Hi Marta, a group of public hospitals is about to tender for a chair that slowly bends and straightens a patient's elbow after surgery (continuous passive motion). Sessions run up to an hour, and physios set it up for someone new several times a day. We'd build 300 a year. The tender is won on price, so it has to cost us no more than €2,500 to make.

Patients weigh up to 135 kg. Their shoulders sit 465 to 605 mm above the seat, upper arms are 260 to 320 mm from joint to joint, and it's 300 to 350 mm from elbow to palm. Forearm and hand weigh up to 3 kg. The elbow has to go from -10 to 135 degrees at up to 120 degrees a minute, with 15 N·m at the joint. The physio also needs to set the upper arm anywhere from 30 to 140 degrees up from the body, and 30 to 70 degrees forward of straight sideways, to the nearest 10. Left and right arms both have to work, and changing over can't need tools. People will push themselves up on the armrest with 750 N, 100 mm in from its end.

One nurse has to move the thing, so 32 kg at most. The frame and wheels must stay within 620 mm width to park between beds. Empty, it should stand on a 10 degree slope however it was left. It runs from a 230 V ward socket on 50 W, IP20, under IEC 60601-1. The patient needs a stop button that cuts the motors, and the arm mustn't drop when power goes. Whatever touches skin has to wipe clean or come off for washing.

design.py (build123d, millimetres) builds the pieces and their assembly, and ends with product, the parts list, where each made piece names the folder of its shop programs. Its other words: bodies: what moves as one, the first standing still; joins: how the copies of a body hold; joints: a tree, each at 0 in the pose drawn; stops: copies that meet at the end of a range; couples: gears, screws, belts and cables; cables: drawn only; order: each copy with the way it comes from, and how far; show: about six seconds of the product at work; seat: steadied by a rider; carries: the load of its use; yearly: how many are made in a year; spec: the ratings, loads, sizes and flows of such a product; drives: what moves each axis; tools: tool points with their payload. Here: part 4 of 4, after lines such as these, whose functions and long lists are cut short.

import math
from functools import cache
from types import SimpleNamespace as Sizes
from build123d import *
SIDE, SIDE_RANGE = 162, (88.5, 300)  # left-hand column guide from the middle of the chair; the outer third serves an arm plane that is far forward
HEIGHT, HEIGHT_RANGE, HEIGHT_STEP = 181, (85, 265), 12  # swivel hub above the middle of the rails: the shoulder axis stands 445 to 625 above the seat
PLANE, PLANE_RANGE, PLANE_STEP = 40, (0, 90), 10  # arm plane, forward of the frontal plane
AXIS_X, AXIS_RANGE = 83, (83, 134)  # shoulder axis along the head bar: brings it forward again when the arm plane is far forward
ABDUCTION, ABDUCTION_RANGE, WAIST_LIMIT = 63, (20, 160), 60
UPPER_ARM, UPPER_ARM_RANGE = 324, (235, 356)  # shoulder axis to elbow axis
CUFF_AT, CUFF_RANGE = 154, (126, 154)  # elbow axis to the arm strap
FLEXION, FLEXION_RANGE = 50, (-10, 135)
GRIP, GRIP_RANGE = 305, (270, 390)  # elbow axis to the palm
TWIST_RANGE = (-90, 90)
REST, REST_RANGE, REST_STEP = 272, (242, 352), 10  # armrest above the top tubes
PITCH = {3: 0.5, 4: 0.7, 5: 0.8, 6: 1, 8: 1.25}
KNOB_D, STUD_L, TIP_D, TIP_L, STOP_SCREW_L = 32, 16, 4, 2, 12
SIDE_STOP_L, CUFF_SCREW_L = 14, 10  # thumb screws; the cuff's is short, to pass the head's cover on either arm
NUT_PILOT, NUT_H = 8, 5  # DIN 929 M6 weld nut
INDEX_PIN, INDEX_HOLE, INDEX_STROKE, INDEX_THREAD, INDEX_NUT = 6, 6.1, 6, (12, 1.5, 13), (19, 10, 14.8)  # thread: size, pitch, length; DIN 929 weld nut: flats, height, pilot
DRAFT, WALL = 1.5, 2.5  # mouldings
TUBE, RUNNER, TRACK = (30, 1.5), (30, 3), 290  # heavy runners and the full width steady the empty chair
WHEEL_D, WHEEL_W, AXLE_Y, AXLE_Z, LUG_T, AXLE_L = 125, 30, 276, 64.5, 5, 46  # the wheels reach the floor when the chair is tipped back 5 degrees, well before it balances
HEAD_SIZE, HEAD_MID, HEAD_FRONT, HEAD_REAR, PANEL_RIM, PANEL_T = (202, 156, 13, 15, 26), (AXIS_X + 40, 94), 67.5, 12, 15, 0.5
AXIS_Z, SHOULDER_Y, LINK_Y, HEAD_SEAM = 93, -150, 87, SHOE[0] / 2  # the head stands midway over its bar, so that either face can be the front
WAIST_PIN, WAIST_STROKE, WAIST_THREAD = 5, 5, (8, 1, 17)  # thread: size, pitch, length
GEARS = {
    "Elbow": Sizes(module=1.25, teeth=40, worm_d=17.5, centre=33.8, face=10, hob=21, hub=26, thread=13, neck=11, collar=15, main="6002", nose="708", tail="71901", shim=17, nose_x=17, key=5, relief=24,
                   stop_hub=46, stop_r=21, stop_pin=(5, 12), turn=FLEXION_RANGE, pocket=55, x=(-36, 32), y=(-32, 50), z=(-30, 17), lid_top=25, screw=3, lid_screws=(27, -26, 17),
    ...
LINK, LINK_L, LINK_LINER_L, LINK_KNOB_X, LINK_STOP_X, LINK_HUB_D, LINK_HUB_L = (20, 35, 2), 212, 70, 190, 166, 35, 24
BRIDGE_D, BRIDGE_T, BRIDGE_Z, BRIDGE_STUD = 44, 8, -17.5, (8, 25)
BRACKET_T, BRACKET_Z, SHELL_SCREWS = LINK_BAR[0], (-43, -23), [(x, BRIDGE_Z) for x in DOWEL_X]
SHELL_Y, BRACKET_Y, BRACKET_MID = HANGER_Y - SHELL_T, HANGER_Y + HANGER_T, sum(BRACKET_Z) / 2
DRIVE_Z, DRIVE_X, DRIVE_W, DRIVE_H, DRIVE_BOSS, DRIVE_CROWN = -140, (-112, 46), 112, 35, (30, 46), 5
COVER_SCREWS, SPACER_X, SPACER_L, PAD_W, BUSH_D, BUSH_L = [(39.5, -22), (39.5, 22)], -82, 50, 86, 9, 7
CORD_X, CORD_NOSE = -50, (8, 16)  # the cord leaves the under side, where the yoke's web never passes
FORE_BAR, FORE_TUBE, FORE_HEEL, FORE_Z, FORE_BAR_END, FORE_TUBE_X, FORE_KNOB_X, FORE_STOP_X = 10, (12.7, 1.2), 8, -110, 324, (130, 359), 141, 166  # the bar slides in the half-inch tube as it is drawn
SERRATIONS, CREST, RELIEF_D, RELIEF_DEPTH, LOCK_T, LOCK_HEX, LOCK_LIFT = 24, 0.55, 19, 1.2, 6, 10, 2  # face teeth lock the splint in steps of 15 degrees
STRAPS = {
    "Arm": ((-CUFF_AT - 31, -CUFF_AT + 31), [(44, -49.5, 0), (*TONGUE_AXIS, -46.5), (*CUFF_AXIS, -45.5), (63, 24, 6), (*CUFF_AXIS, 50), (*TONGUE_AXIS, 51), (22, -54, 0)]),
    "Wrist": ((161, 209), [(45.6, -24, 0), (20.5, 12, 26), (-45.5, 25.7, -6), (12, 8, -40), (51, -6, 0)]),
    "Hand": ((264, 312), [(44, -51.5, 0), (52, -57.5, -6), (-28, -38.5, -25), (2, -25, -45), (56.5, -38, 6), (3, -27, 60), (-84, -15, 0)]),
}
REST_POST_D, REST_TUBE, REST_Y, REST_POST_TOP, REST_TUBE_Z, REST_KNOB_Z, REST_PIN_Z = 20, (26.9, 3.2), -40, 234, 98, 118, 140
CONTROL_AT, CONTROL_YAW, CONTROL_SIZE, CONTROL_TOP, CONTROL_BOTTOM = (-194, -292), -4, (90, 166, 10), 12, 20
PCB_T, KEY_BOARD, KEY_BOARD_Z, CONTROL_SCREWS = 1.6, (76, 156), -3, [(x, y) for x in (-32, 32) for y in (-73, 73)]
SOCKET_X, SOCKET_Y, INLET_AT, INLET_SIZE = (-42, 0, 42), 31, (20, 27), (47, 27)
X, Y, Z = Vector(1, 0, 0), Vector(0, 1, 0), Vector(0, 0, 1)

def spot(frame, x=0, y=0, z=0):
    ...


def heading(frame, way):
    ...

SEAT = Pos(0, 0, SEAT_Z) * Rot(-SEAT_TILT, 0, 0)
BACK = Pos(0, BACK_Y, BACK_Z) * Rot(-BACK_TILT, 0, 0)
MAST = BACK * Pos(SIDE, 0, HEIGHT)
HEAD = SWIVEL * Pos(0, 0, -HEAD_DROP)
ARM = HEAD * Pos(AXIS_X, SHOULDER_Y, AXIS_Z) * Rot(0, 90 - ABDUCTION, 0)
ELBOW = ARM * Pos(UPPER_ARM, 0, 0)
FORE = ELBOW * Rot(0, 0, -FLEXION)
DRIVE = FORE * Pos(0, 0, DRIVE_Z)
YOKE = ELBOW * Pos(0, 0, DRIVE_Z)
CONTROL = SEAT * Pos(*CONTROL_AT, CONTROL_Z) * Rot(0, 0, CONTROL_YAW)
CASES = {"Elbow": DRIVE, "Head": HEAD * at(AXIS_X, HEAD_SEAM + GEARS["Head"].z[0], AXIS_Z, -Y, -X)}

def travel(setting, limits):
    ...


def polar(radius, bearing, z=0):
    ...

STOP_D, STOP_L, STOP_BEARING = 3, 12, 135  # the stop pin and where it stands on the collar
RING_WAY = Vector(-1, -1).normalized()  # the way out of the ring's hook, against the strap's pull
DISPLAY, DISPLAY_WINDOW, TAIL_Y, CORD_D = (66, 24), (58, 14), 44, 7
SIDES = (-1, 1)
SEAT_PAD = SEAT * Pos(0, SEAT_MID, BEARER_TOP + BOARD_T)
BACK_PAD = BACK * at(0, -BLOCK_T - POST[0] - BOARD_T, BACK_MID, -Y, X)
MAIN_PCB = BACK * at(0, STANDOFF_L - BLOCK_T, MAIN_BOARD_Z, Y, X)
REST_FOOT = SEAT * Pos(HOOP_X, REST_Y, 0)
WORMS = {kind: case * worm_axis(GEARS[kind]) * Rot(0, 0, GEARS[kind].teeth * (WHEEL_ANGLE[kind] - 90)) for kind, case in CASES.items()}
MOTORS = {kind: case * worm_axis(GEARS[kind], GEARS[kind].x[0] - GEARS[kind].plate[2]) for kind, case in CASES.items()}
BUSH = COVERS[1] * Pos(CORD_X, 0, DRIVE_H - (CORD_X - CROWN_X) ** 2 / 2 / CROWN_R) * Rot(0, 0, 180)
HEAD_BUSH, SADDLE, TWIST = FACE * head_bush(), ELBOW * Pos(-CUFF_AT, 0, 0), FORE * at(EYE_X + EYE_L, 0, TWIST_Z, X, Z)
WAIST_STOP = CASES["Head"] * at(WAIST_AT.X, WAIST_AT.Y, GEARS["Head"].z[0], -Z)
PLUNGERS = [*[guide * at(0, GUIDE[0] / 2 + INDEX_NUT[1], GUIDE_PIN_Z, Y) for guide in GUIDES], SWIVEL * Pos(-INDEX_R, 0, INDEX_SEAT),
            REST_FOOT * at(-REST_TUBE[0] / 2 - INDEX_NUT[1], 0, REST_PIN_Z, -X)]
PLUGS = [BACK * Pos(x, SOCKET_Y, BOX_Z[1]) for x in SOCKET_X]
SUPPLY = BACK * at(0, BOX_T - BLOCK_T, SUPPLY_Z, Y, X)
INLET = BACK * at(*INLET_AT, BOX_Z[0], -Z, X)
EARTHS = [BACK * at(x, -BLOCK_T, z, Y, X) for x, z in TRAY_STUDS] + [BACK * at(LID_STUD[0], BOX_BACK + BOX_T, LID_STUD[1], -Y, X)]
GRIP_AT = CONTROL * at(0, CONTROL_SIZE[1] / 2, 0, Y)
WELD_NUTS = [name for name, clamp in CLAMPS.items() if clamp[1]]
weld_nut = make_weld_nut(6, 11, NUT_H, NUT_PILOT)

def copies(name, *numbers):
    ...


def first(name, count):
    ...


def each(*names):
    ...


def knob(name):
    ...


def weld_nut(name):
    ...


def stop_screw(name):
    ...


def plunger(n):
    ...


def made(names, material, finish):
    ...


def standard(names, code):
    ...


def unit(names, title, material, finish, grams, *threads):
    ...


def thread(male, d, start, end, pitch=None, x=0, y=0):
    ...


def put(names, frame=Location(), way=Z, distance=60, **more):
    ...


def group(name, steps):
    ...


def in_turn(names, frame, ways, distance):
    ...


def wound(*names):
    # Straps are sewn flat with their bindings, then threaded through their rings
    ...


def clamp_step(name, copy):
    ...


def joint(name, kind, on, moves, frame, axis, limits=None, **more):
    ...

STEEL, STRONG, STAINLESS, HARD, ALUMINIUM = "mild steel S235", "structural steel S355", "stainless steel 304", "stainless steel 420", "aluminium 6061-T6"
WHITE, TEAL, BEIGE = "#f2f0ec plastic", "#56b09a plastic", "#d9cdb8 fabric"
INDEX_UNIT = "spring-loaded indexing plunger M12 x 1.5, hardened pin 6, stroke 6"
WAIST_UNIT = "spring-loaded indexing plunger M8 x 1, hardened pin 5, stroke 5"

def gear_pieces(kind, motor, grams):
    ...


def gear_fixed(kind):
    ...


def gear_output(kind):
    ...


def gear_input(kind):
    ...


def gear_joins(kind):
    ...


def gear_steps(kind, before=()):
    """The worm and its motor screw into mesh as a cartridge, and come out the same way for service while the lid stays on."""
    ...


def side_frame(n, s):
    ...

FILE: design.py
def side_fittings(n, s):
    """What goes on once the chair's frame is welded and coated."""
    ends = (2 * n - 1, 2 * n)
    return [*in_turn(copies("Bumper ring", *ends), SEAT, (-Y, Y), 70), *in_turn(copies("Tube cap", *ends), SEAT, (-Y, Y), 20), *in_turn(copies("Foot", *ends), Location(), (-Y, Y), 35),
            put([f"Wheel sleeve-{n}", f"Wheel-{n}"], way=-s * X), put(f"Axle washer-{n}", way=-s * X), put(f"Axle bolt-{n}", way=-s * X, distance=75), put(f"Axle nut-{n}", way=s * X)]


def lead_of(d, finish, *points):
    """A cable through (body, frame, point) or (body, frame, point, direction)."""
    return {"d": d, "finish": finish, "through": [[body, list(spot(frame, *point)), *[list(heading(frame, way)) for way in ways]] for body, frame, point, *ways in points]}


def drive_leads(kind, body, entry, toward, to_motor, to_pot):
    """A cord's cores inside a housing: the motor's two and the encoder's along one way, the potentiometer's three along another."""
    g, start = GEARS[kind], (body, entry, (0, 0, -WALL - 2.5), -Z)
    along = lambda way, shift: [(body, CASES[kind], Vector(point) + shift, direction) for point, direction in way]
    return [*[lead_of(1.4, f"{colour} rubber", start, *along(to_motor, X * y / 2), (body, MOTORS[kind], (g.offset + g.motor[2] / 2 + 3, y, 18 - g.motor[3]), toward))
              for colour, y in (("red", -4), ("grey", 0), ("black", 4))],
            *[lead_of(1.1, f"{colour} rubber", start, *along([*to_pot, ((-g.pot[0] / 2 - 4, 0, g.lid_top + 3), X)], Y * side)) for colour, side in (("red", -2), ("white", 0), ("black", 2))]]


# Connectors on the controller board: supply, then hand control, shoulder head and elbow drive as their sockets stand.
SUPPLY_PLUG, CORD_PLUGS, KEY_PLUG = (-30, 30), [(x, -30) for x in (-32, 0, 32)], (0, 66)
COIL_D, COIL_PITCH, CORD = 14, 7, 5


def coil(body, frame, points):
    """The turns of a coiled cord along a curve."""
    curve = Edge.make_spline([Vector(p) for p in points])
    count, turns = 4 * round(curve.length / COIL_PITCH), []
    for k in range(count + 1):
        along = curve.tangent_at(k / count)
        out = along.cross(Z).normalized().rotate(Axis((0, 0, 0), along), 90 * k)
        turns.append((body, frame, curve.position_at(k / count) + out * COIL_D / 2, along.cross(out) + along * (COIL_PITCH / math.pi / COIL_D)))
    return turns


# Rails: mains 100-240 V, 0.5 A, from the fused and switched inlet to the supply, earth to a stud of its own in the box, and on to the lid.
#   24 V, 2.7 A from the supply to J1 of the controller board; relay K1 passes it to both bridges while the STOP loop is shut and the processor holds it.
#   The processor reads the loop, so the machine stays stopped when the key is let go or the control is plugged in again.
#   5 V, 0.5 A from U1 on the controller board to the processor, the encoders, the potentiometers and the hand control.
# Elbow gearmotor (limited to 0.32 A, 25 N m at the joint): bridge U4, J4, elbow cord. Its Hall encoder and potentiometer: processor inputs, J4, the same cord.
# Shoulder gearmotor (limited to 0.7 A, 60 N m at the joint): bridge U3, J3, head cord. Its Hall encoder and potentiometer: processor inputs, J3, the same cord.
# STOP key and serial line of the hand control: J2, control cord. The worms lock themselves, so there are no brakes; there is no fan.
CABLES = [
    lead_of(2.5, "brown rubber", ("frame", INLET, (-12, -6, -24), -Z), ("frame", SUPPLY, (20, 4, 42), -Y), ("frame", SUPPLY, (20, -8, 30), -Z)),
    lead_of(2.5, "blue rubber", ("frame", INLET, (-2, -6, -24), -Z), ("frame", SUPPLY, (30, 4, 42), -Y), ("frame", SUPPLY, (30, -8, 30), -Z)),
    lead_of(2.5, "green rubber", ("frame", INLET, (-INLET_SIZE[0] / 2, 0, -16), -X), ("frame", EARTHS[0], (13, 0, 22), -Z), ("frame", EARTHS[0], (4.5, 0, 2), -X)),
    lead_of(2.5, "green rubber", ("frame", EARTHS[1], (-4.5, 0, 2), -X), ("frame", EARTHS[1], (-16, -4, 22), Z - Y), ("frame", BACK, (-60, 22, -226), Y), ("frame", EARTHS[2], (0, 4.5, 2), -Y)),
    *[lead_of(2, f"{colour} rubber", ("frame", SUPPLY, (x, -12, 30), Z), ("frame", SUPPLY, (x, -24, 42), -Y), ("frame", MAIN_PCB, (x, SUPPLY_PLUG[1], PCB_T), -Z))
      for colour, x in (("red", SUPPLY_PLUG[0] - 2), ("black", SUPPLY_PLUG[0] + 2))],
    *[lead_of(3, "grey rubber", ("frame", MAIN_PCB, (*plug, PCB_T), Z), ("frame", socket, (0, 0, -10), Z)) for plug, socket in zip(CORD_PLUGS, PLUGS)],
    lead_of(CORD, "black rubber", ("frame", PLUGS[2], (0, 0, 34), Z), ("frame", BACK, (75, 58, -46), X),
            *coil("frame", BACK, [(120, 68, -38), (190, 68, -24), (249, 40, -34), (281, 10, -60), (312, -38, -72), (336, -100, -71), (330, -160, -70)]),
            ("yoke", ELBOW, (-60, 104, DRIVE_Z - DRIVE_H - CORD_NOSE[0]), X / 3 - Y), ("forearm", BUSH, (CORD_NOSE[1], 0, CORD_NOSE[0]), -X)),
    lead_of(CORD, "black rubber", ("frame", PLUGS[1], (0, 0, 34), Z), *coil("frame", BACK, [(40, 72, -24), (114, 90, 30), (192, 76, 94)]),
            ("head", HEAD, (AXIS_X - 14, 60, 2), X), ("head", HEAD, (AXIS_X + 86, 44, -3), X - Y / 2), ("head", HEAD_BUSH, (0, 0, BUSH_L), -Z), ("head", HEAD_BUSH, (0, 0, -WALL - 2), -Z)),
    lead_of(4, "black rubber", ("frame", PLUGS[0], (0, 0, 34), Z), ("frame", BACK, (-90, 56, -52), -X),
            *coil("frame", BACK, [(-128, 60, -70), (-140, 60, -105), (-146, 50, -145)]),
            ("frame", BACK, (-172, 0, -172), -Y), ("armrest", GRIP_AT, (0, 0, 160), -Z), ("armrest", GRIP_AT, (0, 0, 18), -Z), ("armrest", CONTROL, (*KEY_PLUG, 0), -Y)),
    lead_of(0.3, "clear", ("armrest", CONTROL, (0, TAIL_Y, CONTROL_TOP - PANEL_T), -Z), ("armrest", CONTROL, (0, TAIL_Y - 4, KEY_BOARD_Z + 1.5), -Y)),
    *drive_leads("Elbow", "forearm", BUSH, -X, [((-72, -12, -12), Z - X), ((-91, -8, 0), Y)], [((-52, -8, 8), Z)]),
    *drive_leads("Head", "head", HEAD_BUSH, -X, [((-104, 10, -22), Z - Y)], [((-90, 4, -22), -Y), ((-66, -6, 8), Z + X), ((-50, 0, 31), X)]),
]

WELDS = [
    *[(f"{a}-{n}", f"{b}-{n}") for n in (1, 2) for a, b in [("Upright", "Runner"), ("Strut", "Runner"), ("Upright", "Top tube"), ("Strut", "Top tube"), ("Wheel lug", "Upright"), ("Stub", "Runner")]],
    *[(f"{tube}-{n}", bearer) for tube in ("Cross tube", "Socket tube") for n in (1, 2) for bearer in each("Right bearer", "Left bearer")],
    *[(cross, top) for cross in first("Cross tube", 2) for top in first("Top tube", 2)],
    *[(f"{name}-{n}", "Back bar-1") for name in ("Back lug", "Back post") for n in (1, 2)],
    *[(rail, guide) for rail in first("Rail", 2) for guide in first("Column guide", 2)],
    *zip(first("Weld nut", len(WELD_NUTS)), ["Socket tube-1", "Socket tube-1", "Armrest tube-1", "Column guide-1", "Column guide-2", "Head shoe-1", "Link tube-1", "Forearm tube-1", "Link tube-1", "Forearm tube-1"]),
    *zip(first("Index nut", 3), first("Column guide", 2) + each("Armrest tube")),
    *[(cheek, part) for cheek in first("Head cheek", 2) for part in each("Swivel hub", "Head bar", "Lifting handle")],
    *[each(*pair) for pair in [("Swivel pivot", "Column"), ("Head chassis", "Head shoe"), ("Link tube", "Link hub"),
                               ("Index plate", "Swivel pivot"), ("Index lug", "Swivel hub"),
                               ("Forearm bar", "Bar foot"), ("Forearm upright", "Forearm tube"), ("Forearm eye", "Forearm upright"), ("Splint spindle", "Splint spine"),
                               ("Armrest post", "Armrest hoop"), ("Armrest plate", "Armrest tube"), ("Cradle wire", "Cradle plate")]],
]
PRESSED = [
    *[(f"{name}-{k + 1}", f"{tube}-{k // 2 + 1}") for name, tube in [("Foot", "Runner"), ("Tube cap", "Top tube"), ("Bumper ring", "Top tube")] for k in range(4)],
    *[(nut, "Seat board-1" if k < 4 else "Back board-1") for k, nut in enumerate(first("Tee nut", 12))],
    *[(part, "Box tray-1") for part in first("Clinch nut", 4) + first("Supply stud", 2) + first("Standoff", 4) + first("Earth stud", 2)], ("Earth stud-3", "Box lid-1"),
    *zip(first("Post plug", 2) + each("Bar plug"), first("Back post", 2) + each("Head bar")),
    *[(dowel, "Hanger-1") for dowel in first("Hanger dowel", 4)], *[(pin, "Cradle plate-1") for pin in first("Cradle pin", 2)],
    *[(f"Yoke pin-{n}", f"Yoke arm-{n}") for n in (1, 2)],
    *[each(*pair) for pair in [("Column plug", "Column"), ("Swivel stop", "Swivel pivot"), ("Twist stop", "Splint spine"), ("Shaft seal", "Elbow gear case")]],
]
# The covers are also stapled to their boards; cuff, pads and straps sit on hook-and-loop patches and come off for washing
GLUED = [each(*pair) for pair in [("Seat foam", "Seat board"), ("Seat cover", "Seat foam"), ("Back foam", "Back board"), ("Back cover", "Back foam"), ("Head panel", "Head front cover"), ("Keypad", "Control top"),
                                  ("Head rear panel", "Head rear cover"), ("Drive panel", "Drive cover"),
                                  ("Elbow pad", "Elbow shell"), ("Pad binding", "Elbow pad"), ("Palm pad", "Hand splint"), ("Cuff", "Cuff saddle"), ("Arm strap", "Cuff saddle"),
                                  ("Wrist strap", "Hand splint"), ("Ring tab", "Hand splint"), ("Hand strap", "Splint spine")]]
SEWN = [(f"{kind} {part}", f"{kind} strap-1") for kind in STRAPS for part in ("binding-1", "binding-2", "webbing-1")] + [(binding, "Ring tab-1") for binding in first("Tab binding", 2)]
# A strap's free end folds back through its ring onto hook-and-loop
TIED = [each("Arm strap", "Arm ring"), each("Ring tab", "Strap ring"), ("Hand strap-1", "Strap ring-2")]

UNLOCKED = {"end knob": 360 * LOCK_LIFT / PITCH[6], "lock washer": LOCK_LIFT}
RELEASED = {"height pin": INDEX_STROKE, "plane pin": INDEX_STROKE, **UNLOCKED}
FITTING = {"height": 2 * HEIGHT_STEP, "arm plane": -PLANE_STEP, "abduction": 22, "forearm rotation": 3 * 360 / SERRATIONS}


def fit(settings):
    return [{"move": RELEASED, "seconds": 0.3}, {"move": settings, "seconds": 1}, {"move": dict.fromkeys(RELEASED, 0), "seconds": 0.3}]


product = {
    "name": "Elbow CPM machine with chair",
    "yearly": 300,
    "pieces": {
        **made("Runner, Top tube, Upright, Strut, Wheel lug, Right bearer, Left bearer", STEEL, "white paint"),
        **made("Cradle wire, Cradle plate", STRONG, "white paint"),
        **made("Armrest hoop, Armrest post, Armrest tube, Armrest plate, Bar foot, Forearm bar", STRONG, "chrome"),
        **made("Back bar, Back lug, Back post, Holder plate", STEEL, "black paint"),
        **made("Box tray, Box lid", "steel DC01", "white paint"),
        **made("Stub, Cross tube, Socket tube, Rail, Column guide, Column, Swivel pivot, Swivel hub, Head cheek, Head bar, Lifting handle, Head shoe, Head chassis, Link hub, Link tube, Hanger, Bridge plate, Index plate, Index lug, "
               "Forearm eye, Lock washer, Splint spindle, Splint spine", STAINLESS, "chrome"),
        **made("Forearm tube, Forearm upright", STAINLESS, "blackened steel"),
        **made("Seat board, Back board", "plywood", "plywood"),
        **made("Seat foam, Back foam", "foam", "yellow foam"),
        **made("Seat cover, Back cover", "leather", "#5f8f7b leather"),  # wipeable vinyl leathercloth
        **made("Rail block, Guide liner, Shoe liner, Link liner", "acetal (POM)", "black plastic"),
        **made("Head front cover, Head rear cover, Tray top, Tray bottom, Control top, Control bottom", "ABS V0", WHITE),
        **made("Drive cover", "ABS V0", TEAL),
        **made("Hand splint", "ABS", TEAL),
        **made("Elbow shell", "ABS", WHITE),
        **made("Head panel, Head rear panel", "PC", "#74c4ae plastic"),
        **made("Drive panel", "PC", WHITE),
        **made("Cuff, Palm pad", "foam", TEAL),
        **made("Elbow pad", "felt", BEIGE),
        **made("Arm strap, Wrist strap, Hand strap, Ring tab, Arm webbing, Wrist webbing, Hand webbing", "fabric", BEIGE),
        **made("Arm binding, Wrist binding, Hand binding, Tab binding, Pad binding", "fabric", "#35b5a0 fabric"),
        **made("Front boot, Rear boot", "TPE", "#33312f rubber"),
        **made("Yoke arm, Yoke web, Slider, Link bar, Cuff bracket", ALUMINIUM, "#c4beb2 aluminium"),
        **made("Channel, Yoke shoe, Cuff saddle", "aluminium 6063-T6", "#c4beb2 aluminium"),
        **made("Controller board, Key board", "FR4", "green plastic"),
        **gear_pieces("Elbow", "DC motor with gearhead, 24 V 10 W, 188:1, 16 rpm, 1.1 N m, with Hall encoder", 200),
        **gear_pieces("Head", "DC motor with gearhead, 24 V 20 W, 188:1, 16 rpm, 3 N m, with Hall encoder", 390),
        # Every screw of the drives and the arm goes in with medium thread locker, or with a dry nylon patch where it passes through ABS, and none of them is undone in use
        **standard("Axle bolt", "ISO7380 M8x65"), **standard("Lug bolt", "ISO7380 M8x12"),
        **standard("Axle nut", "ISO7040 M8"), **standard("Axle washer", "ISO7089 M8"), **standard("Bumper ring", "ORING 29x4"),
        **standard("Holder bolt", "ISO7380 M6x70"), **standard("Box bolt", "ISO7380 M6x35"), **standard("Seat screw", "ISO7380 M6x16"), **standard("Swivel screw", "ISO10642 M6x16"),
        **standard("Cradle bolt", "ISO7380 M6x8"), **standard("Hanger dowel", "ISO2338 6x16"), **standard("Web screw", "ISO10642 M5x20"),
        **standard("Chassis screw, Foot screw", "ISO7380 M5x14"), **standard("Head cover screw", "ISO7380 M4x16"), **standard("Flange screw", "ISO7380 M4x10"),
        **standard("Box lid screw, Board screw", "ISO7380 M3x6"), **standard("Drive cover screw", "ISO7380 M3x8"),
        **standard("Hanger screw", "ISO10642 M4x20"), **standard("Shell screw, Channel screw", "ISO10642 M4x12"), **standard("Splint screw", "ISO10642 M4x8"),
        **standard("Tray screw", "TAPPING 3.5x22"), **standard("Control screw", "TAPPING 2.9x13"),
        **standard("Clinch nut", "CLINCH M3"), **standard("Standoff", "STANDOFF M3x8"), **standard("Earth stud", "STUD M4x12"), **standard("Earth nut", "ISO4032 M4"),
        **standard("Supply stud", "STUD M3x8"), **standard("Supply nut", "ISO4032 M3"),
        **unit("Yoke pin", "coiled spring pin ISO 8748 5 x 22", HARD, "steel", 2.7),
        **unit("Swivel stop", "coiled spring pin ISO 8748 3 x 12", HARD, "steel", 0.5),
        **unit("Cradle pin", "coiled spring pin ISO 8748 4 x 8", HARD, "steel", 0.6),
        **unit("Twist stop", "coiled spring pin ISO 8748 3 x 8", HARD, "steel", 0.3),
        **unit("Link pin", "self-locking ball lock pin 6, grip 35, with push button", STAINLESS, "stainless steel", 16),
        **unit("Stop screw", "set screw with dog point ISO 4028 M6 x 12, with locking patch", STAINLESS, "stainless steel", 1.9, thread(True, 6, 3, STOP_SCREW_L)),
        **unit("Waist plunger", WAIST_UNIT, "steel", "blackened steel", 6, thread(True, WAIST_THREAD[0], 0, -WAIST_THREAD[2], WAIST_THREAD[1])),
        **unit("Waist stop", WAIST_UNIT, "steel", "black plastic", 7),
        **unit("Swivel washer", "countersunk shaft end washer 32 x 5 for M6", STAINLESS, "stainless steel", 29),
        **unit("Yoke spacer", "polyamide spacer 15.2 x 24 x 2.8", "plastic", "black plastic", 1),
        **unit("Index nut", "weld nut DIN 929 M12 x 1.5 A2", STAINLESS, "chrome", 15, thread(False, INDEX_THREAD[0], INDEX_NUT[1], -1.2, INDEX_THREAD[1])),
        **unit("Index plunger", INDEX_UNIT, "steel", "blackened steel", 16, thread(True, INDEX_THREAD[0], 0, -INDEX_THREAD[2], INDEX_THREAD[1])),
        **unit("Index pin", INDEX_UNIT, "steel", "black plastic", 14),
        **unit("Earth terminal", "ring terminal M4 for the earth wire", "brass", "brass", 0.4),
        **unit("Earth washer", "toothed lock washer DIN 6798 A 4.3", "steel", "zinc steel", 0.1),
        **unit("Foot", "plug-in foot for 30 x 3 tube", "rubber", "black rubber", 14),
        **unit("Tube cap", "ribbed plug for 30 x 1.5 tube", "rubber", "black rubber", 5),
        **unit("Post plug", "ribbed plug for 25 x 25 tube", "plastic", "black plastic", 4),
        **unit("Bar plug", "ribbed plug for 50 x 20 tube", "plastic", "black plastic", 5),
        **unit("Wheel, Wheel sleeve", "transport wheel 125 x 30 with plain bearing sleeve", "plastic", "dark grey plastic", (170, 25)),
        **unit("Tee nut", "pronged tee nut M6 x 9", "steel", "zinc steel", 4, thread(False, 6, 1.2, -9)),
        **unit("Weld nut", "weld nut DIN 929 M6 A2", STAINLESS, "chrome", 3, thread(False, 6, NUT_H, -1.2)),
        **unit("Lobed knob", "lobed knob 32, stud M6 x 16 with dog point", "plastic", "black plastic", 14, thread(True, 6, TIP_L, STUD_L)),
        **unit("Wing knob", "three-wing knob 36, stud M6 x 16 with dog point", "plastic", "black plastic", 10, thread(True, 6, TIP_L, STUD_L)),
        **unit("Bridge knob", "lobed knob 40, stud M8 x 25", "plastic", "black plastic", 27, thread(True, BRIDGE_STUD[0], 0, -BRIDGE_STUD[1])),
        **unit("Thumb screw", "flat knurled thumb screw DIN 653 M6 x 10 with dog point", STAINLESS, "stainless steel", 19, thread(True, 6, TIP_L, CUFF_SCREW_L)),
        **unit("Side stop", "flat knurled thumb screw DIN 653 M6 x 14 with dog point", STAINLESS, "stainless steel", 20, thread(True, 6, TIP_L, SIDE_STOP_L)),
        **unit("End knob", "lobed knob 32 with M6 bush", "plastic", "black plastic", 12, thread(False, 6, 0, 12)),
        **unit("Plunger", "indexing plunger M8 x 1 with lock nut, pin 4, stroke 6", "steel", "black plastic", 18, thread(True, 8, 0, -8, 1)),
        **unit("Head spacer", "hexagon spacer M4 x 65", "aluminium", "aluminium", 6, thread(False, 4, 0, HEAD_FRONT - WALL)),
        **unit("Drive spacer", "hexagon spacer M3 x 50", "aluminium", "aluminium", 3, thread(False, 3, 0, SPACER_L)),
        **unit("Shaft seal", "radial shaft seal 15 x 24 x 5 NBR", "rubber NBR", "black rubber", 3),
        **unit("Cord elbow", "right-angle strain relief grommet for 5 mm cord", "rubber", "black rubber", 3),
        **unit("Cord grip", "strain relief grommet for 4 mm cord", "rubber", "black rubber", 2),
        **unit("Cord bush", "strain relief grommet for 5 mm cord", "rubber", "black rubber", 1),
        **unit("Column plug", "ribbed plug for 25 x 3 tube", "rubber", "black rubber", 3),
        **unit("Arm ring", "rectangular strap ring 65", "steel", "chrome", 9),
        **unit("Strap ring", "rectangular strap ring 50", "steel", "chrome", 7),
        **unit("Power supply", "enclosed medical power supply 100-240 V to 24 V 65 W, 2 x MOPP, with thermal cut-out", "plastic", "black plastic", 230),
        **unit("Mains inlet", "IEC 60320 C14 inlet 250 V with two-pole switch and two fuses T 0.8 A", "plastic", "black plastic", 35),
        # 6 pins for the hand control, 8 for the head and 7 for the elbow, so that no plug fits another's socket; listed as one kind
        **unit("Panel socket", "keyed circular panel socket GX16, 5 A", "zinc", "chrome", 9, thread(True, 16, 0, -10, 1), thread(True, 15, 1.5, 8, 1)),
        **unit("Socket nut", "panel nut M16 x 1", "brass", "chrome", 2, thread(False, 16, 0, 3, 1)),
        **unit("Cord plug", "keyed circular cord plug GX16, 5 A", "zinc", "chrome", 14, thread(False, 15, 2, 8, 1)),
        **unit("Keypad", "membrane keypad, 11 keys, 7-way flat tail 60 long", "plastic", "#74c4ae plastic", 8),
        **unit("Stop key", "push button for board mounting, changeover contact, red cap", "plastic", "#d8281e plastic", 2),
        **unit("Display", "LCD module 2 x 16, I2C, 5 V", "glass", "dark grey plastic", 22),
    },
    "bodies": {
        "frame": each("Runner"),
        "right wheel": ["Wheel-1"],

        "left wheel": ["Wheel-2"],
        "armrest": each("Armrest tube", "Armrest plate", "Tray top", "Tray bottom", "Cradle plate", "Cradle wire", "Control top", "Control bottom", "Key board", "Display", "Keypad", "Stop key", "Cord grip", "Front boot", "Rear boot")
        + first("Tray screw", 8) + first("Cradle bolt", 2) + first("Cradle pin", 2) + first("Control screw", 4) + [knob("rest"), weld_nut("rest"), "Index nut-3", "Index plunger-4"],
        "rest pin": ["Index pin-4"],
        "carriage": first("Rail", 2) + first("Column guide", 2) + first("Guide liner", 4) + first("Index nut", 2) + ["Index plunger-1", *plunger(2)]
        + [part(name) for part in (knob, weld_nut) for name in ("height", "spare height")],
        "height pin": ["Index pin-1"],
        "column": each("Column", "Column plug", "Swivel pivot", "Swivel stop", "Index plate", "Swivel washer", "Swivel screw"),
        "head support": each("Swivel hub", "Index lug", "Head bar", "Bar plug", "Lifting handle") + first("Head cheek", 2) + ["Index plunger-3"],
        "plane pin": ["Index pin-3"],
        "head": each("Head shoe", "Head chassis", "Head front cover", "Head rear cover", "Head panel", "Head rear panel", "Cord bush", "Waist plunger") + gear_fixed("Head")
        + first("Shoe liner", 2) + first("Chassis screw", 4) + first("Head spacer", 2) + first("Head cover screw", 4) + [knob("shoe"), weld_nut("shoe"), stop_screw("shoe")],
        "waist stop": each("Waist stop"),
        "head worm": gear_input("Head"),
        "upper arm": gear_output("Head") + each("Link hub", "Link pin", "Link tube") + first("Link liner", 2) + [knob("link"), weld_nut("link"), weld_nut("link stop"), stop_screw("link")],
        "yoke": gear_output("Elbow") + each("Link bar", "Hanger", "Bridge plate", "Bridge knob", "Cuff bracket", "Yoke shoe", "Elbow shell", "Elbow pad", "Pad binding", "Yoke web") + ["Plunger-2"]
        + [copy for name in ("Shell screw", "Web screw", "Yoke arm", "Yoke pin", "Yoke spacer") for copy in first(name, 2)] + first("Hanger screw", 4) + first("Hanger dowel", 4),
        "cuff": each("Cuff saddle", "Thumb screw", "Cuff", "Arm strap", "Arm webbing", "Arm ring") + first("Arm binding", 2),
        "forearm": gear_fixed("Elbow") + each("Shaft seal", "Drive spacer", "Drive panel", "Cord elbow", "Channel", "Slider", "Plunger", "Bar foot", "Forearm bar") + first("Drive cover screw", 6)
        + [copy for name in ("Drive cover", "Flange screw", "Channel screw", "Foot screw") for copy in first(name, 2)],
        "elbow worm": gear_input("Elbow"),
        "forearm slide": each("Forearm tube", "Forearm upright", "Forearm eye", "Wing knob") + [weld_nut("forearm"), weld_nut("forearm stop"), stop_screw("forearm")],
        "splint": each("Splint spindle", "Splint spine", "Twist stop", "Hand splint", "Palm pad", "Wrist strap", "Wrist webbing", "Hand strap", "Hand webbing", "Ring tab")
        + [copy for name in ("Splint screw", "Wrist binding", "Hand binding", "Tab binding", "Strap ring") for copy in first(name, 2)],
        "lock washer": each("Lock washer"),
        "end knob": each("End knob"),
    },
    "joins": [
        *[[*pair, "weld"] for pair in WELDS],  # TIG; the weld nuts are projection welded
        *[[*pair, "press"] for pair in PRESSED], *[[*pair, "glue"] for pair in GLUED], *[[*pair, "sew"] for pair in SEWN], *[[*pair, "tie"] for pair in TIED], *gear_joins("Head"), *gear_joins("Elbow"),
        *[[boot, shell, "clamp"] for boot in each("Front boot", "Rear boot") for shell in each("Control top", "Control bottom")],  # a boot is stretched over both shells at once
        *[[f"Guide liner-{k + 1}", f"Column guide-{k // 2 + 1}", "snap"] for k in range(4)], ["Mains inlet-1", "Box tray-1", "snap"], ["Cord elbow-1", "Drive cover-2", "snap"], ["Link pin-1", "Link hub-1", "snap"],
        ["Display-1", "Key board-1", "solder"], ["Stop key-1", "Key board-1", "solder"], ["Rear boot-1", "Cradle plate-1", "rests"],
    ],
    # The machine is set up for the left arm. For the right one the same pieces are moved over without a tool: the column into the other guide, a quarter turn on, so that the head's other face is in front;
    # the link onto that end of the shaft (ball lock pin); link bar and cuff bracket end for end on their dowels (bridge knob), with the cuff (thumb screw); the yoke's other arm into its shoe and
    # the slider into the channel's other end (plungers); the side stop into its other hole and the armrest into the other sockets (knobs and plunger)
    "joints": [
        joint("side slide", "slide", "frame", "carriage", BACK, X, travel(SIDE, SIDE_RANGE), holds_by=[knob("side"), "Rail-2"]),
        joint("height pin", "slide", "carriage", "height pin", PLUNGERS[0], Z, (0, INDEX_STROKE), holds_by=plunger(1)),
        joint("height", "slide", "carriage", "column", MAST, Z, travel(HEIGHT, HEIGHT_RANGE), holds_by=["Index pin-1", "Column-1"], after={"height pin": INDEX_STROKE}),
        joint("arm plane", "hinge", "column", "head support", MAST, -Z, travel(PLANE, PLANE_RANGE), holds_by=["Index pin-3", "Index plate-1"], after={"plane pin": INDEX_STROKE}),
        joint("plane pin", "slide", "head support", "plane pin", PLUNGERS[2], Z, (0, INDEX_STROKE), holds_by=plunger(3)),
        joint("head slide", "slide", "head support", "head", HEAD * Pos(AXIS_X, 0, 0), X, travel(AXIS_X, AXIS_RANGE), holds_by=[knob("shoe"), "Head bar-1"]),
        # For a lower arm the elbow unit is clamped on the other way up, so that its drive lies outside. The stop's knob is then pulled while a key of the hand control is held down;
        # the pin springs back in as soon as the arm is raised again, so it can't be left out
        joint("waist stop", "slide", "head", "waist stop", WAIST_STOP, Z, (0, WAIST_STROKE), holds_by=each("Waist plunger", "Waist stop")),
        joint("abduction", "hinge", "head", "upper arm", CASES["Head"], Z, travel(ABDUCTION, ABDUCTION_RANGE), after={"waist stop": WAIST_STROKE}),
        joint("head worm", "hinge", "head", "head worm", WORMS["Head"], Z),
        joint("upper arm length", "slide", "upper arm", "yoke", ARM * Pos(LINK_KNOB_X, LINK_Y, 0), X, travel(UPPER_ARM, UPPER_ARM_RANGE), holds_by=[knob("link"), "Link bar-1"]),
        joint("cuff slide", "slide", "yoke", "cuff", SADDLE * Pos(0, BRACKET_Y + BRACKET_T / 2, BRACKET_MID), -X, travel(CUFF_AT, CUFF_RANGE), holds_by=each("Thumb screw", "Cuff bracket")),
        joint("elbow", "hinge", "yoke", "forearm", DRIVE, -Z, travel(FLEXION, FLEXION_RANGE)),
        joint("elbow worm", "hinge", "forearm", "elbow worm", WORMS["Elbow"], Z),
        joint("forearm length", "slide", "forearm", "forearm slide", FORE * Pos(FORE_KNOB_X, 0, FORE_Z), X, travel(GRIP, GRIP_RANGE), holds_by=each("Wing knob", "Forearm bar")),
        joint("forearm rotation", "hinge", "forearm slide", "splint", TWIST, Z, TWIST_RANGE, holds_by=each("Lock washer", "Forearm eye"), after=UNLOCKED),
        joint("end knob", "screw", "splint", "end knob", TWIST, Z, (0, 10 * 360), pitch=PITCH[6], comes_out=True),
        joint("lock washer", "slide", "splint", "lock washer", TWIST, Z, (0, LOCK_LIFT), holds_by=each("End knob", "Lock washer"), after={"end knob": UNLOCKED["end knob"]}),
        joint("rest pin", "slide", "armrest", "rest pin", PLUNGERS[3], Z, (0, INDEX_STROKE), holds_by=plunger(4)),
        joint("armrest height", "slide", "frame", "armrest", REST_FOOT * Pos(0, 0, REST_KNOB_Z), Z, travel(REST, REST_RANGE), holds_by=["Index pin-4", "Armrest post-1"], after={"rest pin": INDEX_STROKE}),
        *[joint(name, "hinge", "frame", name, Pos(s * (TRACK - AXLE_L + WHEEL_W / 2), AXLE_Y, AXLE_Z), X) for name, s in zip(("right wheel", "left wheel"), SIDES)],
    ],
    "stops": [{"joint": name, "at": end, "between": pair} for name, ends, pairs in [
        ("side slide", travel(SIDE, SIDE_RANGE), [["Column guide-1", "Rail block-2"], each("Side stop", "Rail")]),
        ("height", travel(HEIGHT, HEIGHT_RANGE), [["Swivel pivot-1", "Guide liner-2"], [knob("height"), "Column-1"]]),  # past the top the column lifts out, to change sides
        ("arm plane", travel(PLANE, PLANE_RANGE), [each("Swivel stop", "Swivel hub")] * 2),
        ("head slide", travel(AXIS_X, AXIS_RANGE), [[stop_screw("shoe"), "Head bar-1"]] * 2),
        ("upper arm length", travel(UPPER_ARM, UPPER_ARM_RANGE), [each("Link tube", "Hanger"), [stop_screw("link"), "Link bar-1"]]),
        ("cuff slide", travel(CUFF_AT, CUFF_RANGE), [each("Thumb screw", "Cuff bracket")] * 2),
        ("forearm length", travel(GRIP, GRIP_RANGE), [each("Forearm upright", "Forearm bar"), [stop_screw("forearm"), "Forearm bar-1"]]),
        ("forearm rotation", TWIST_RANGE, [each("Twist stop", "Forearm eye")] * 2),
        ("lock washer", (0, LOCK_LIFT), [each("Lock washer", "Forearm eye"), each("Lock washer", "End knob")]),
        ("armrest height", travel(REST, REST_RANGE), [each("Armrest plate", "Armrest post"), [knob("rest"), "Armrest post-1"]]),
    ] for end, pair in zip(ends, pairs)],
    "couples": [{"follows": f"{kind.lower()} worm", "drive": axis, "ratio": GEARS[kind].teeth, "between": each(f"{kind} worm", f"{kind} worm wheel")} for kind, axis in (("Head", "abduction"), ("Elbow", "elbow"))],
    # Each rating is the gearmotor's torque x the wheel's teeth x the worm's efficiency: 1.1 x 40 x 0.35 and 3 x 36 x 0.39. 16 rpm at the elbow's worm is 144 degrees a minute.
    "drives": [{"joint": "elbow", "by": each("Elbow gearmotor", "Elbow gearmotor shaft"), "rated": 15, "peak": 25, "speed": 2.4},
               {"joint": "abduction", "by": each("Head gearmotor", "Head gearmotor shaft"), "rated": 42, "peak": 60, "speed": 2.7}],
    "tools": [{"on": "Hand splint-1", "at": list(spot(FORE, 200, 0, -20)), "payload_kg": 3}],
    "cables": CABLES,
    "order": [
        side_frame(1, -1), side_frame(2, 1),
        group("seat frame", [put("Cross tube-1"), put("Right bearer-1", way=-X, distance=200), put("Left bearer-1", way=X, distance=200), put("Cross tube-2", way=X, distance=450),
                             put(first("Socket tube", 2), way=X, distance=320), put([weld_nut("socket"), weld_nut("spare socket")], SEAT, -Z, 15)]),
        *[group(name.lower(), [put(f"{name} board-1"), put(nuts, pad, Z, 15), put(f"{name} foam-1", pad), put(f"{name} cover-1", pad, Z, 80)])
          for name, pad, nuts in (("Seat", SEAT_PAD, first("Tee nut", 4)), ("Back", BACK_PAD, first("Tee nut", 12)[4:]))],
        group("back frame", [put("Back bar-1"), put(first("Back post", 2), BACK), *in_turn(first("Back lug", 2), BACK, (-X, X), 20), put(first("Post plug", 2), BACK, Z, 15)]),
        group("carriage", [put(first("Rail", 2)), *in_turn(first("Column guide", 2), BACK, (X, -X), 30), put([weld_nut("height"), weld_nut("spare height"), *first("Index nut", 2)], BACK, Y, 15),
                           put(copies("Guide liner", 1, 3), BACK, -Z, 25), put(copies("Guide liner", 2, 4), BACK, Z, 25)]),
        group("supply box", [put("Box tray-1"), put(first("Clinch nut", 4), BACK, -Y, 8), put(first("Standoff", 4) + first("Supply stud", 2) + first("Earth stud", 2), BACK, -Y, 20),
                             *[put(first(f"Earth {name}", 2), BACK, Y, 15) for name in ("terminal", "washer", "nut")], put("Power supply-1", BACK, Y, 80), put(first("Supply nut", 2), BACK, Y, 15),
                             put("Controller board-1", BACK, Y, 80), put(first("Board screw", 4), BACK, Y, 15), put("Mains inlet-1", BACK, -Z, 35),
                             put(first("Panel socket", 3), BACK, Z, 20), put(first("Socket nut", 3), BACK, -Z, 12)]),
        group("box lid", [put("Box lid-1"), put("Earth stud-3", BACK, Y, 20), *[put(f"Earth {name}-3", BACK, -Y, 15) for name in ("terminal", "washer", "nut")]]),
        group("column", [put("Column-1"), put("Swivel pivot-1", BACK, Z, 30), put("Index plate-1", MAST, polar(1, STOP_BEARING), 20), put("Swivel stop-1", BACK, Z, 15), put("Column plug-1", BACK, -Z, 15)]),
        group("head support", [put("Swivel hub-1"), put("Index lug-1", HEAD, -X, 20), *in_turn(first("Head cheek", 2), HEAD, (-Y, Y), 20), put("Head bar-1", HEAD, X, 30), put("Lifting handle-1", HEAD, Z, 30),
                               put("Bar plug-1", HEAD, X, 15)]),
        *gear_steps("Head", [put(each("Waist plunger", "Waist stop"), WAIST_STOP, Z, 30)]),
        group("link", [put("Link hub-1"), put("Link tube-1", ARM, X, 20), clamp_step("link", [weld_nut("link"), weld_nut("link stop")]), *in_turn(first("Link liner", 2), ARM, (X, X), 75)]),
        group("head", [put("Head shoe-1"), put("Head chassis-1", HEAD, Y, 20), clamp_step("shoe", weld_nut("shoe")), *in_turn(first("Shoe liner", 2), HEAD, (X, X), 85),
                       put("@Head gearbox", HEAD, -Y, 120), put(first("Chassis screw", 4), HEAD, Y, 20),
                       put("Head rear cover-1", HEAD, Y, 50), put("Head rear panel-1", HEAD, Y, 40), put(first("Head spacer", 2), HEAD, -Y, 20), put(copies("Head cover screw", 3, 4), HEAD, Y, 25),
                       put("Cord bush-1", HEAD, -Y, 15), put("Head front cover-1", HEAD, -Y, 110), put("Head panel-1", HEAD, -Y, 45), put(first("Head cover screw", 2), HEAD, -Y, 20),
                       put("@link", HEAD, -Y, 35), put("Link pin-1", ARM, Z, 45)]),
        *gear_steps("Elbow", [put("Shaft seal-1", DRIVE)]),
        group("drive", [put("@Elbow gearbox"), put("Drive cover-2", DRIVE, -Z, 80), put("Drive spacer-1", DRIVE), put(copies("Drive cover screw", 4, 5, 6), DRIVE, -Z, 30), put("Cord elbow-1", DRIVE, -Z, 15),
                        put("Drive cover-1", DRIVE, Z, 80), put("Drive panel-1", DRIVE, Z, 45), put(first("Drive cover screw", 3), DRIVE, Z, 30),
                        put("Channel-1", DRIVE, X, 20), put(first("Flange screw", 2) + first("Channel screw", 2), DRIVE, X, 30),
                        *in_turn(first("Yoke spacer", 2), YOKE, (Z, -Z), 25), *in_turn(first("Yoke arm", 2), YOKE, (Z, -Z), 25), put(first("Yoke pin", 2), YOKE, X, 30), put("Yoke web-1", YOKE, Y, 20),
                        *in_turn(first("Web screw", 2), YOKE, (Z, -Z), 25)]),
        group("forearm bar", [put("Bar foot-1"), put("Forearm bar-1", FORE, X, 20), put("Slider-1", FORE, -X, 20), put(first("Foot screw", 2), FORE, X, 15)]),
        group("elbow pad", [put("Elbow pad-1"), put("Pad binding-1", ELBOW, Z, 15)]),
        group("hanger", [put("Hanger-1"), put(first("Hanger dowel", 4), ARM, Y, 20), put("Yoke shoe-1", ARM, -Z, 20), put(first("Hanger screw", 4), ARM, Z, 25),
                         put("Elbow shell-1", ARM, -Y, 20), put(first("Shell screw", 2), ARM, -Y, 20), put("@elbow pad", ARM, Z, 20),
                         put(each("Link bar", "Cuff bracket"), ARM, Y, 15), put("Bridge plate-1", ARM, Y, 15), put("Bridge knob-1", ARM, Y, 30)]),
        group("cuff", [put("Cuff saddle-1"), put("Arm ring-1", ARM, Vector(0, RING_WAY.X, RING_WAY.Y), 20), put("Cuff-1", ARM, (Z - Y).normalized(), 60),
                       *wound("Arm strap-1", "Arm webbing-1", *first("Arm binding", 2))]),
        group("elbow module", [put("@drive"), put("@forearm bar", FORE, -Z, 110), put("Plunger-1", FORE, Y, 20), put("@hanger", ELBOW, Y, 210), put("Plunger-2", ELBOW, X, 20),
                               put("@cuff", ELBOW, -X, 110), clamp_step("cuff", "Thumb screw-1")]),
        group("arm", [put("@head"), put("@elbow module", ARM, X, 115), clamp_step("link", [stop_screw("link"), knob("link")])]),
        group("wrist strap", [put("Strap ring-1"), *wound("Ring tab-1", *first("Tab binding", 2), "Wrist strap-1", "Wrist webbing-1", *first("Wrist binding", 2))]),
        group("hand strap", [put("Strap ring-2"), *wound("Hand strap-1", "Hand webbing-1", *first("Hand binding", 2))]),
        group("splint", [put("Splint spine-1"), put("Splint spindle-1", FORE, -X, 45), put("Twist stop-1", FORE, X, 15), put("Hand splint-1", FORE, -X, 120), put(first("Splint screw", 2), FORE, Z, 20), put("Palm pad-1", FORE, Z, 50),
                         put("@wrist strap", FORE, Z, 60), put("@hand strap", FORE, X, 120)]),
        group("forearm slide", [put("Forearm tube-1"), put("Forearm upright-1", FORE, X, 20), put("Forearm eye-1", FORE, Z, 20), *[clamp_step(name, weld_nut(name)) for name in ("forearm", "forearm stop")],
                                put("@splint", FORE, -X, 35), put("Lock washer-1", FORE, X, 25), put("End knob-1", FORE, X, 20)]),
        group("armrest foot", [put("Armrest hoop-1"), put("Armrest post-1", SEAT, Z, 20)]),
        group("cradle", [put("Cradle plate-1"), put("Cradle wire-1", CONTROL, Z, 20), put(first("Cradle pin", 2), CONTROL, Z, 15)]),
        group("armrest", [put("Armrest tube-1"), put("Armrest plate-1", SEAT, Z, 20), clamp_step("rest", weld_nut("rest")), put("Index nut-3", PLUNGERS[3], Z, 15), put("Tray bottom-1", SEAT, Z, 20), put("Tray top-1", SEAT, Z, 20),
                          put(first("Tray screw", 8), SEAT, -Z, 25), put("@cradle", SEAT, -Z, 20), put(first("Cradle bolt", 2), SEAT, -Z, 15)]),
        group("control lid", [put("Control top-1"), put("Keypad-1", CONTROL, Z, 10)]),  # the keypad's tail is latched in its flat connector while the lid lies open beside the board
        group("hand control", [put("Control bottom-1"), put("Key board-1", CONTROL, Z, 20), put(each("Display", "Stop key"), CONTROL, Z, 20), put("Cord grip-1", CONTROL, Z, 20), put("@control lid", CONTROL, Z, 25),
                               put(first("Control screw", 4), CONTROL, -Z, 30), put("Front boot-1", CONTROL, -Y, 65), put("Rear boot-1", CONTROL, Y, 60)]),
        put("@seat frame"), *[put(f"@side frame {n}", way=s * X) for n, s in zip((1, 2), SIDES)], *side_fittings(1, -1), *side_fittings(2, 1),
        put("@seat", SEAT), put(first("Seat screw", 4), SEAT, -Z, 25), put("@back frame", SEAT, Z, 100), put(first("Lug bolt", 2), way=-X, distance=20), put(copies("Lug bolt", 3, 4), way=X, distance=20),
        put("@back", BACK, -Y), put("@supply box", BACK, Y), put(first("Box bolt", 4), BACK, Y, 110), put("@box lid", BACK, Y, 80), put(first("Box lid screw", 4), BACK, Y, 15),
        put(first("Rail block", 2), BACK, Y), put("@carriage", BACK, Y), put(copies("Rail block", 3, 4), BACK, Y), put("Holder plate-1", BACK, Y), put(first("Holder bolt", 4), BACK, Y, 80),
        put([knob("side"), knob("spare height"), "Side stop-1"], BACK, Y, 25), put("@column", BACK, Z, 380), clamp_step("height", knob("height")),
        put("@head support", BACK, Z, 45), put("Swivel washer-1", BACK, Z, 15), put("Swivel screw-1", BACK, Z, 20),
        *[put(plunger(n), place, Z, 25) for n, place in enumerate(PLUNGERS[:3], 1)],
        put("@arm", HEAD, X, 240), clamp_step("shoe stop", stop_screw("shoe")), clamp_step("shoe", knob("shoe")),
        put("@forearm slide", FORE, X, 205), clamp_step("forearm stop", stop_screw("forearm")), clamp_step("forearm", "Wing knob-1"),
        put("@armrest foot", way=-X, distance=70), clamp_step("socket", knob("socket")), put("@armrest", SEAT, Z, 150), clamp_step("rest", knob("rest")), put(plunger(4), PLUNGERS[3], Z, 25),
        {"put": ["@hand control"], "path": [list(heading(CONTROL, Z * 7)), list(heading(CONTROL, -Y * 130))]},
        put(first("Cord plug", 3), BACK, Z, 12),
    ],
    "show": [*fit(FITTING), *[{"move": {"elbow": angle}, "seconds": seconds} for angle, seconds in zip([*travel(FLEXION, FLEXION_RANGE), 0], (1, 2.2, 1.2))], *fit(dict.fromkeys(FITTING, 0))],
    "carries": [{"on": ["Seat cover-1"], "newtons": 1350}, {"on": ["Cuff-1"], "newtons": 40}, {"on": ["Hand splint-1"], "newtons": 30}, {"on": ["Tray top-1"], "newtons": 750}],
    "seat": "Seat cover-1",
    "spec": {"grams": 30500, "volts": 230, "watts": 50, "ip": 20,
             "loads": [{"joint": "elbow", "newton_metres": 15}, {"joint": "abduction", "newton_metres": 40},
                       {"on": "Cuff saddle-1", "newtons": 100, "way": list(heading(ELBOW, -Y))}]},  # the upper arm's share of the elbow's torque
}
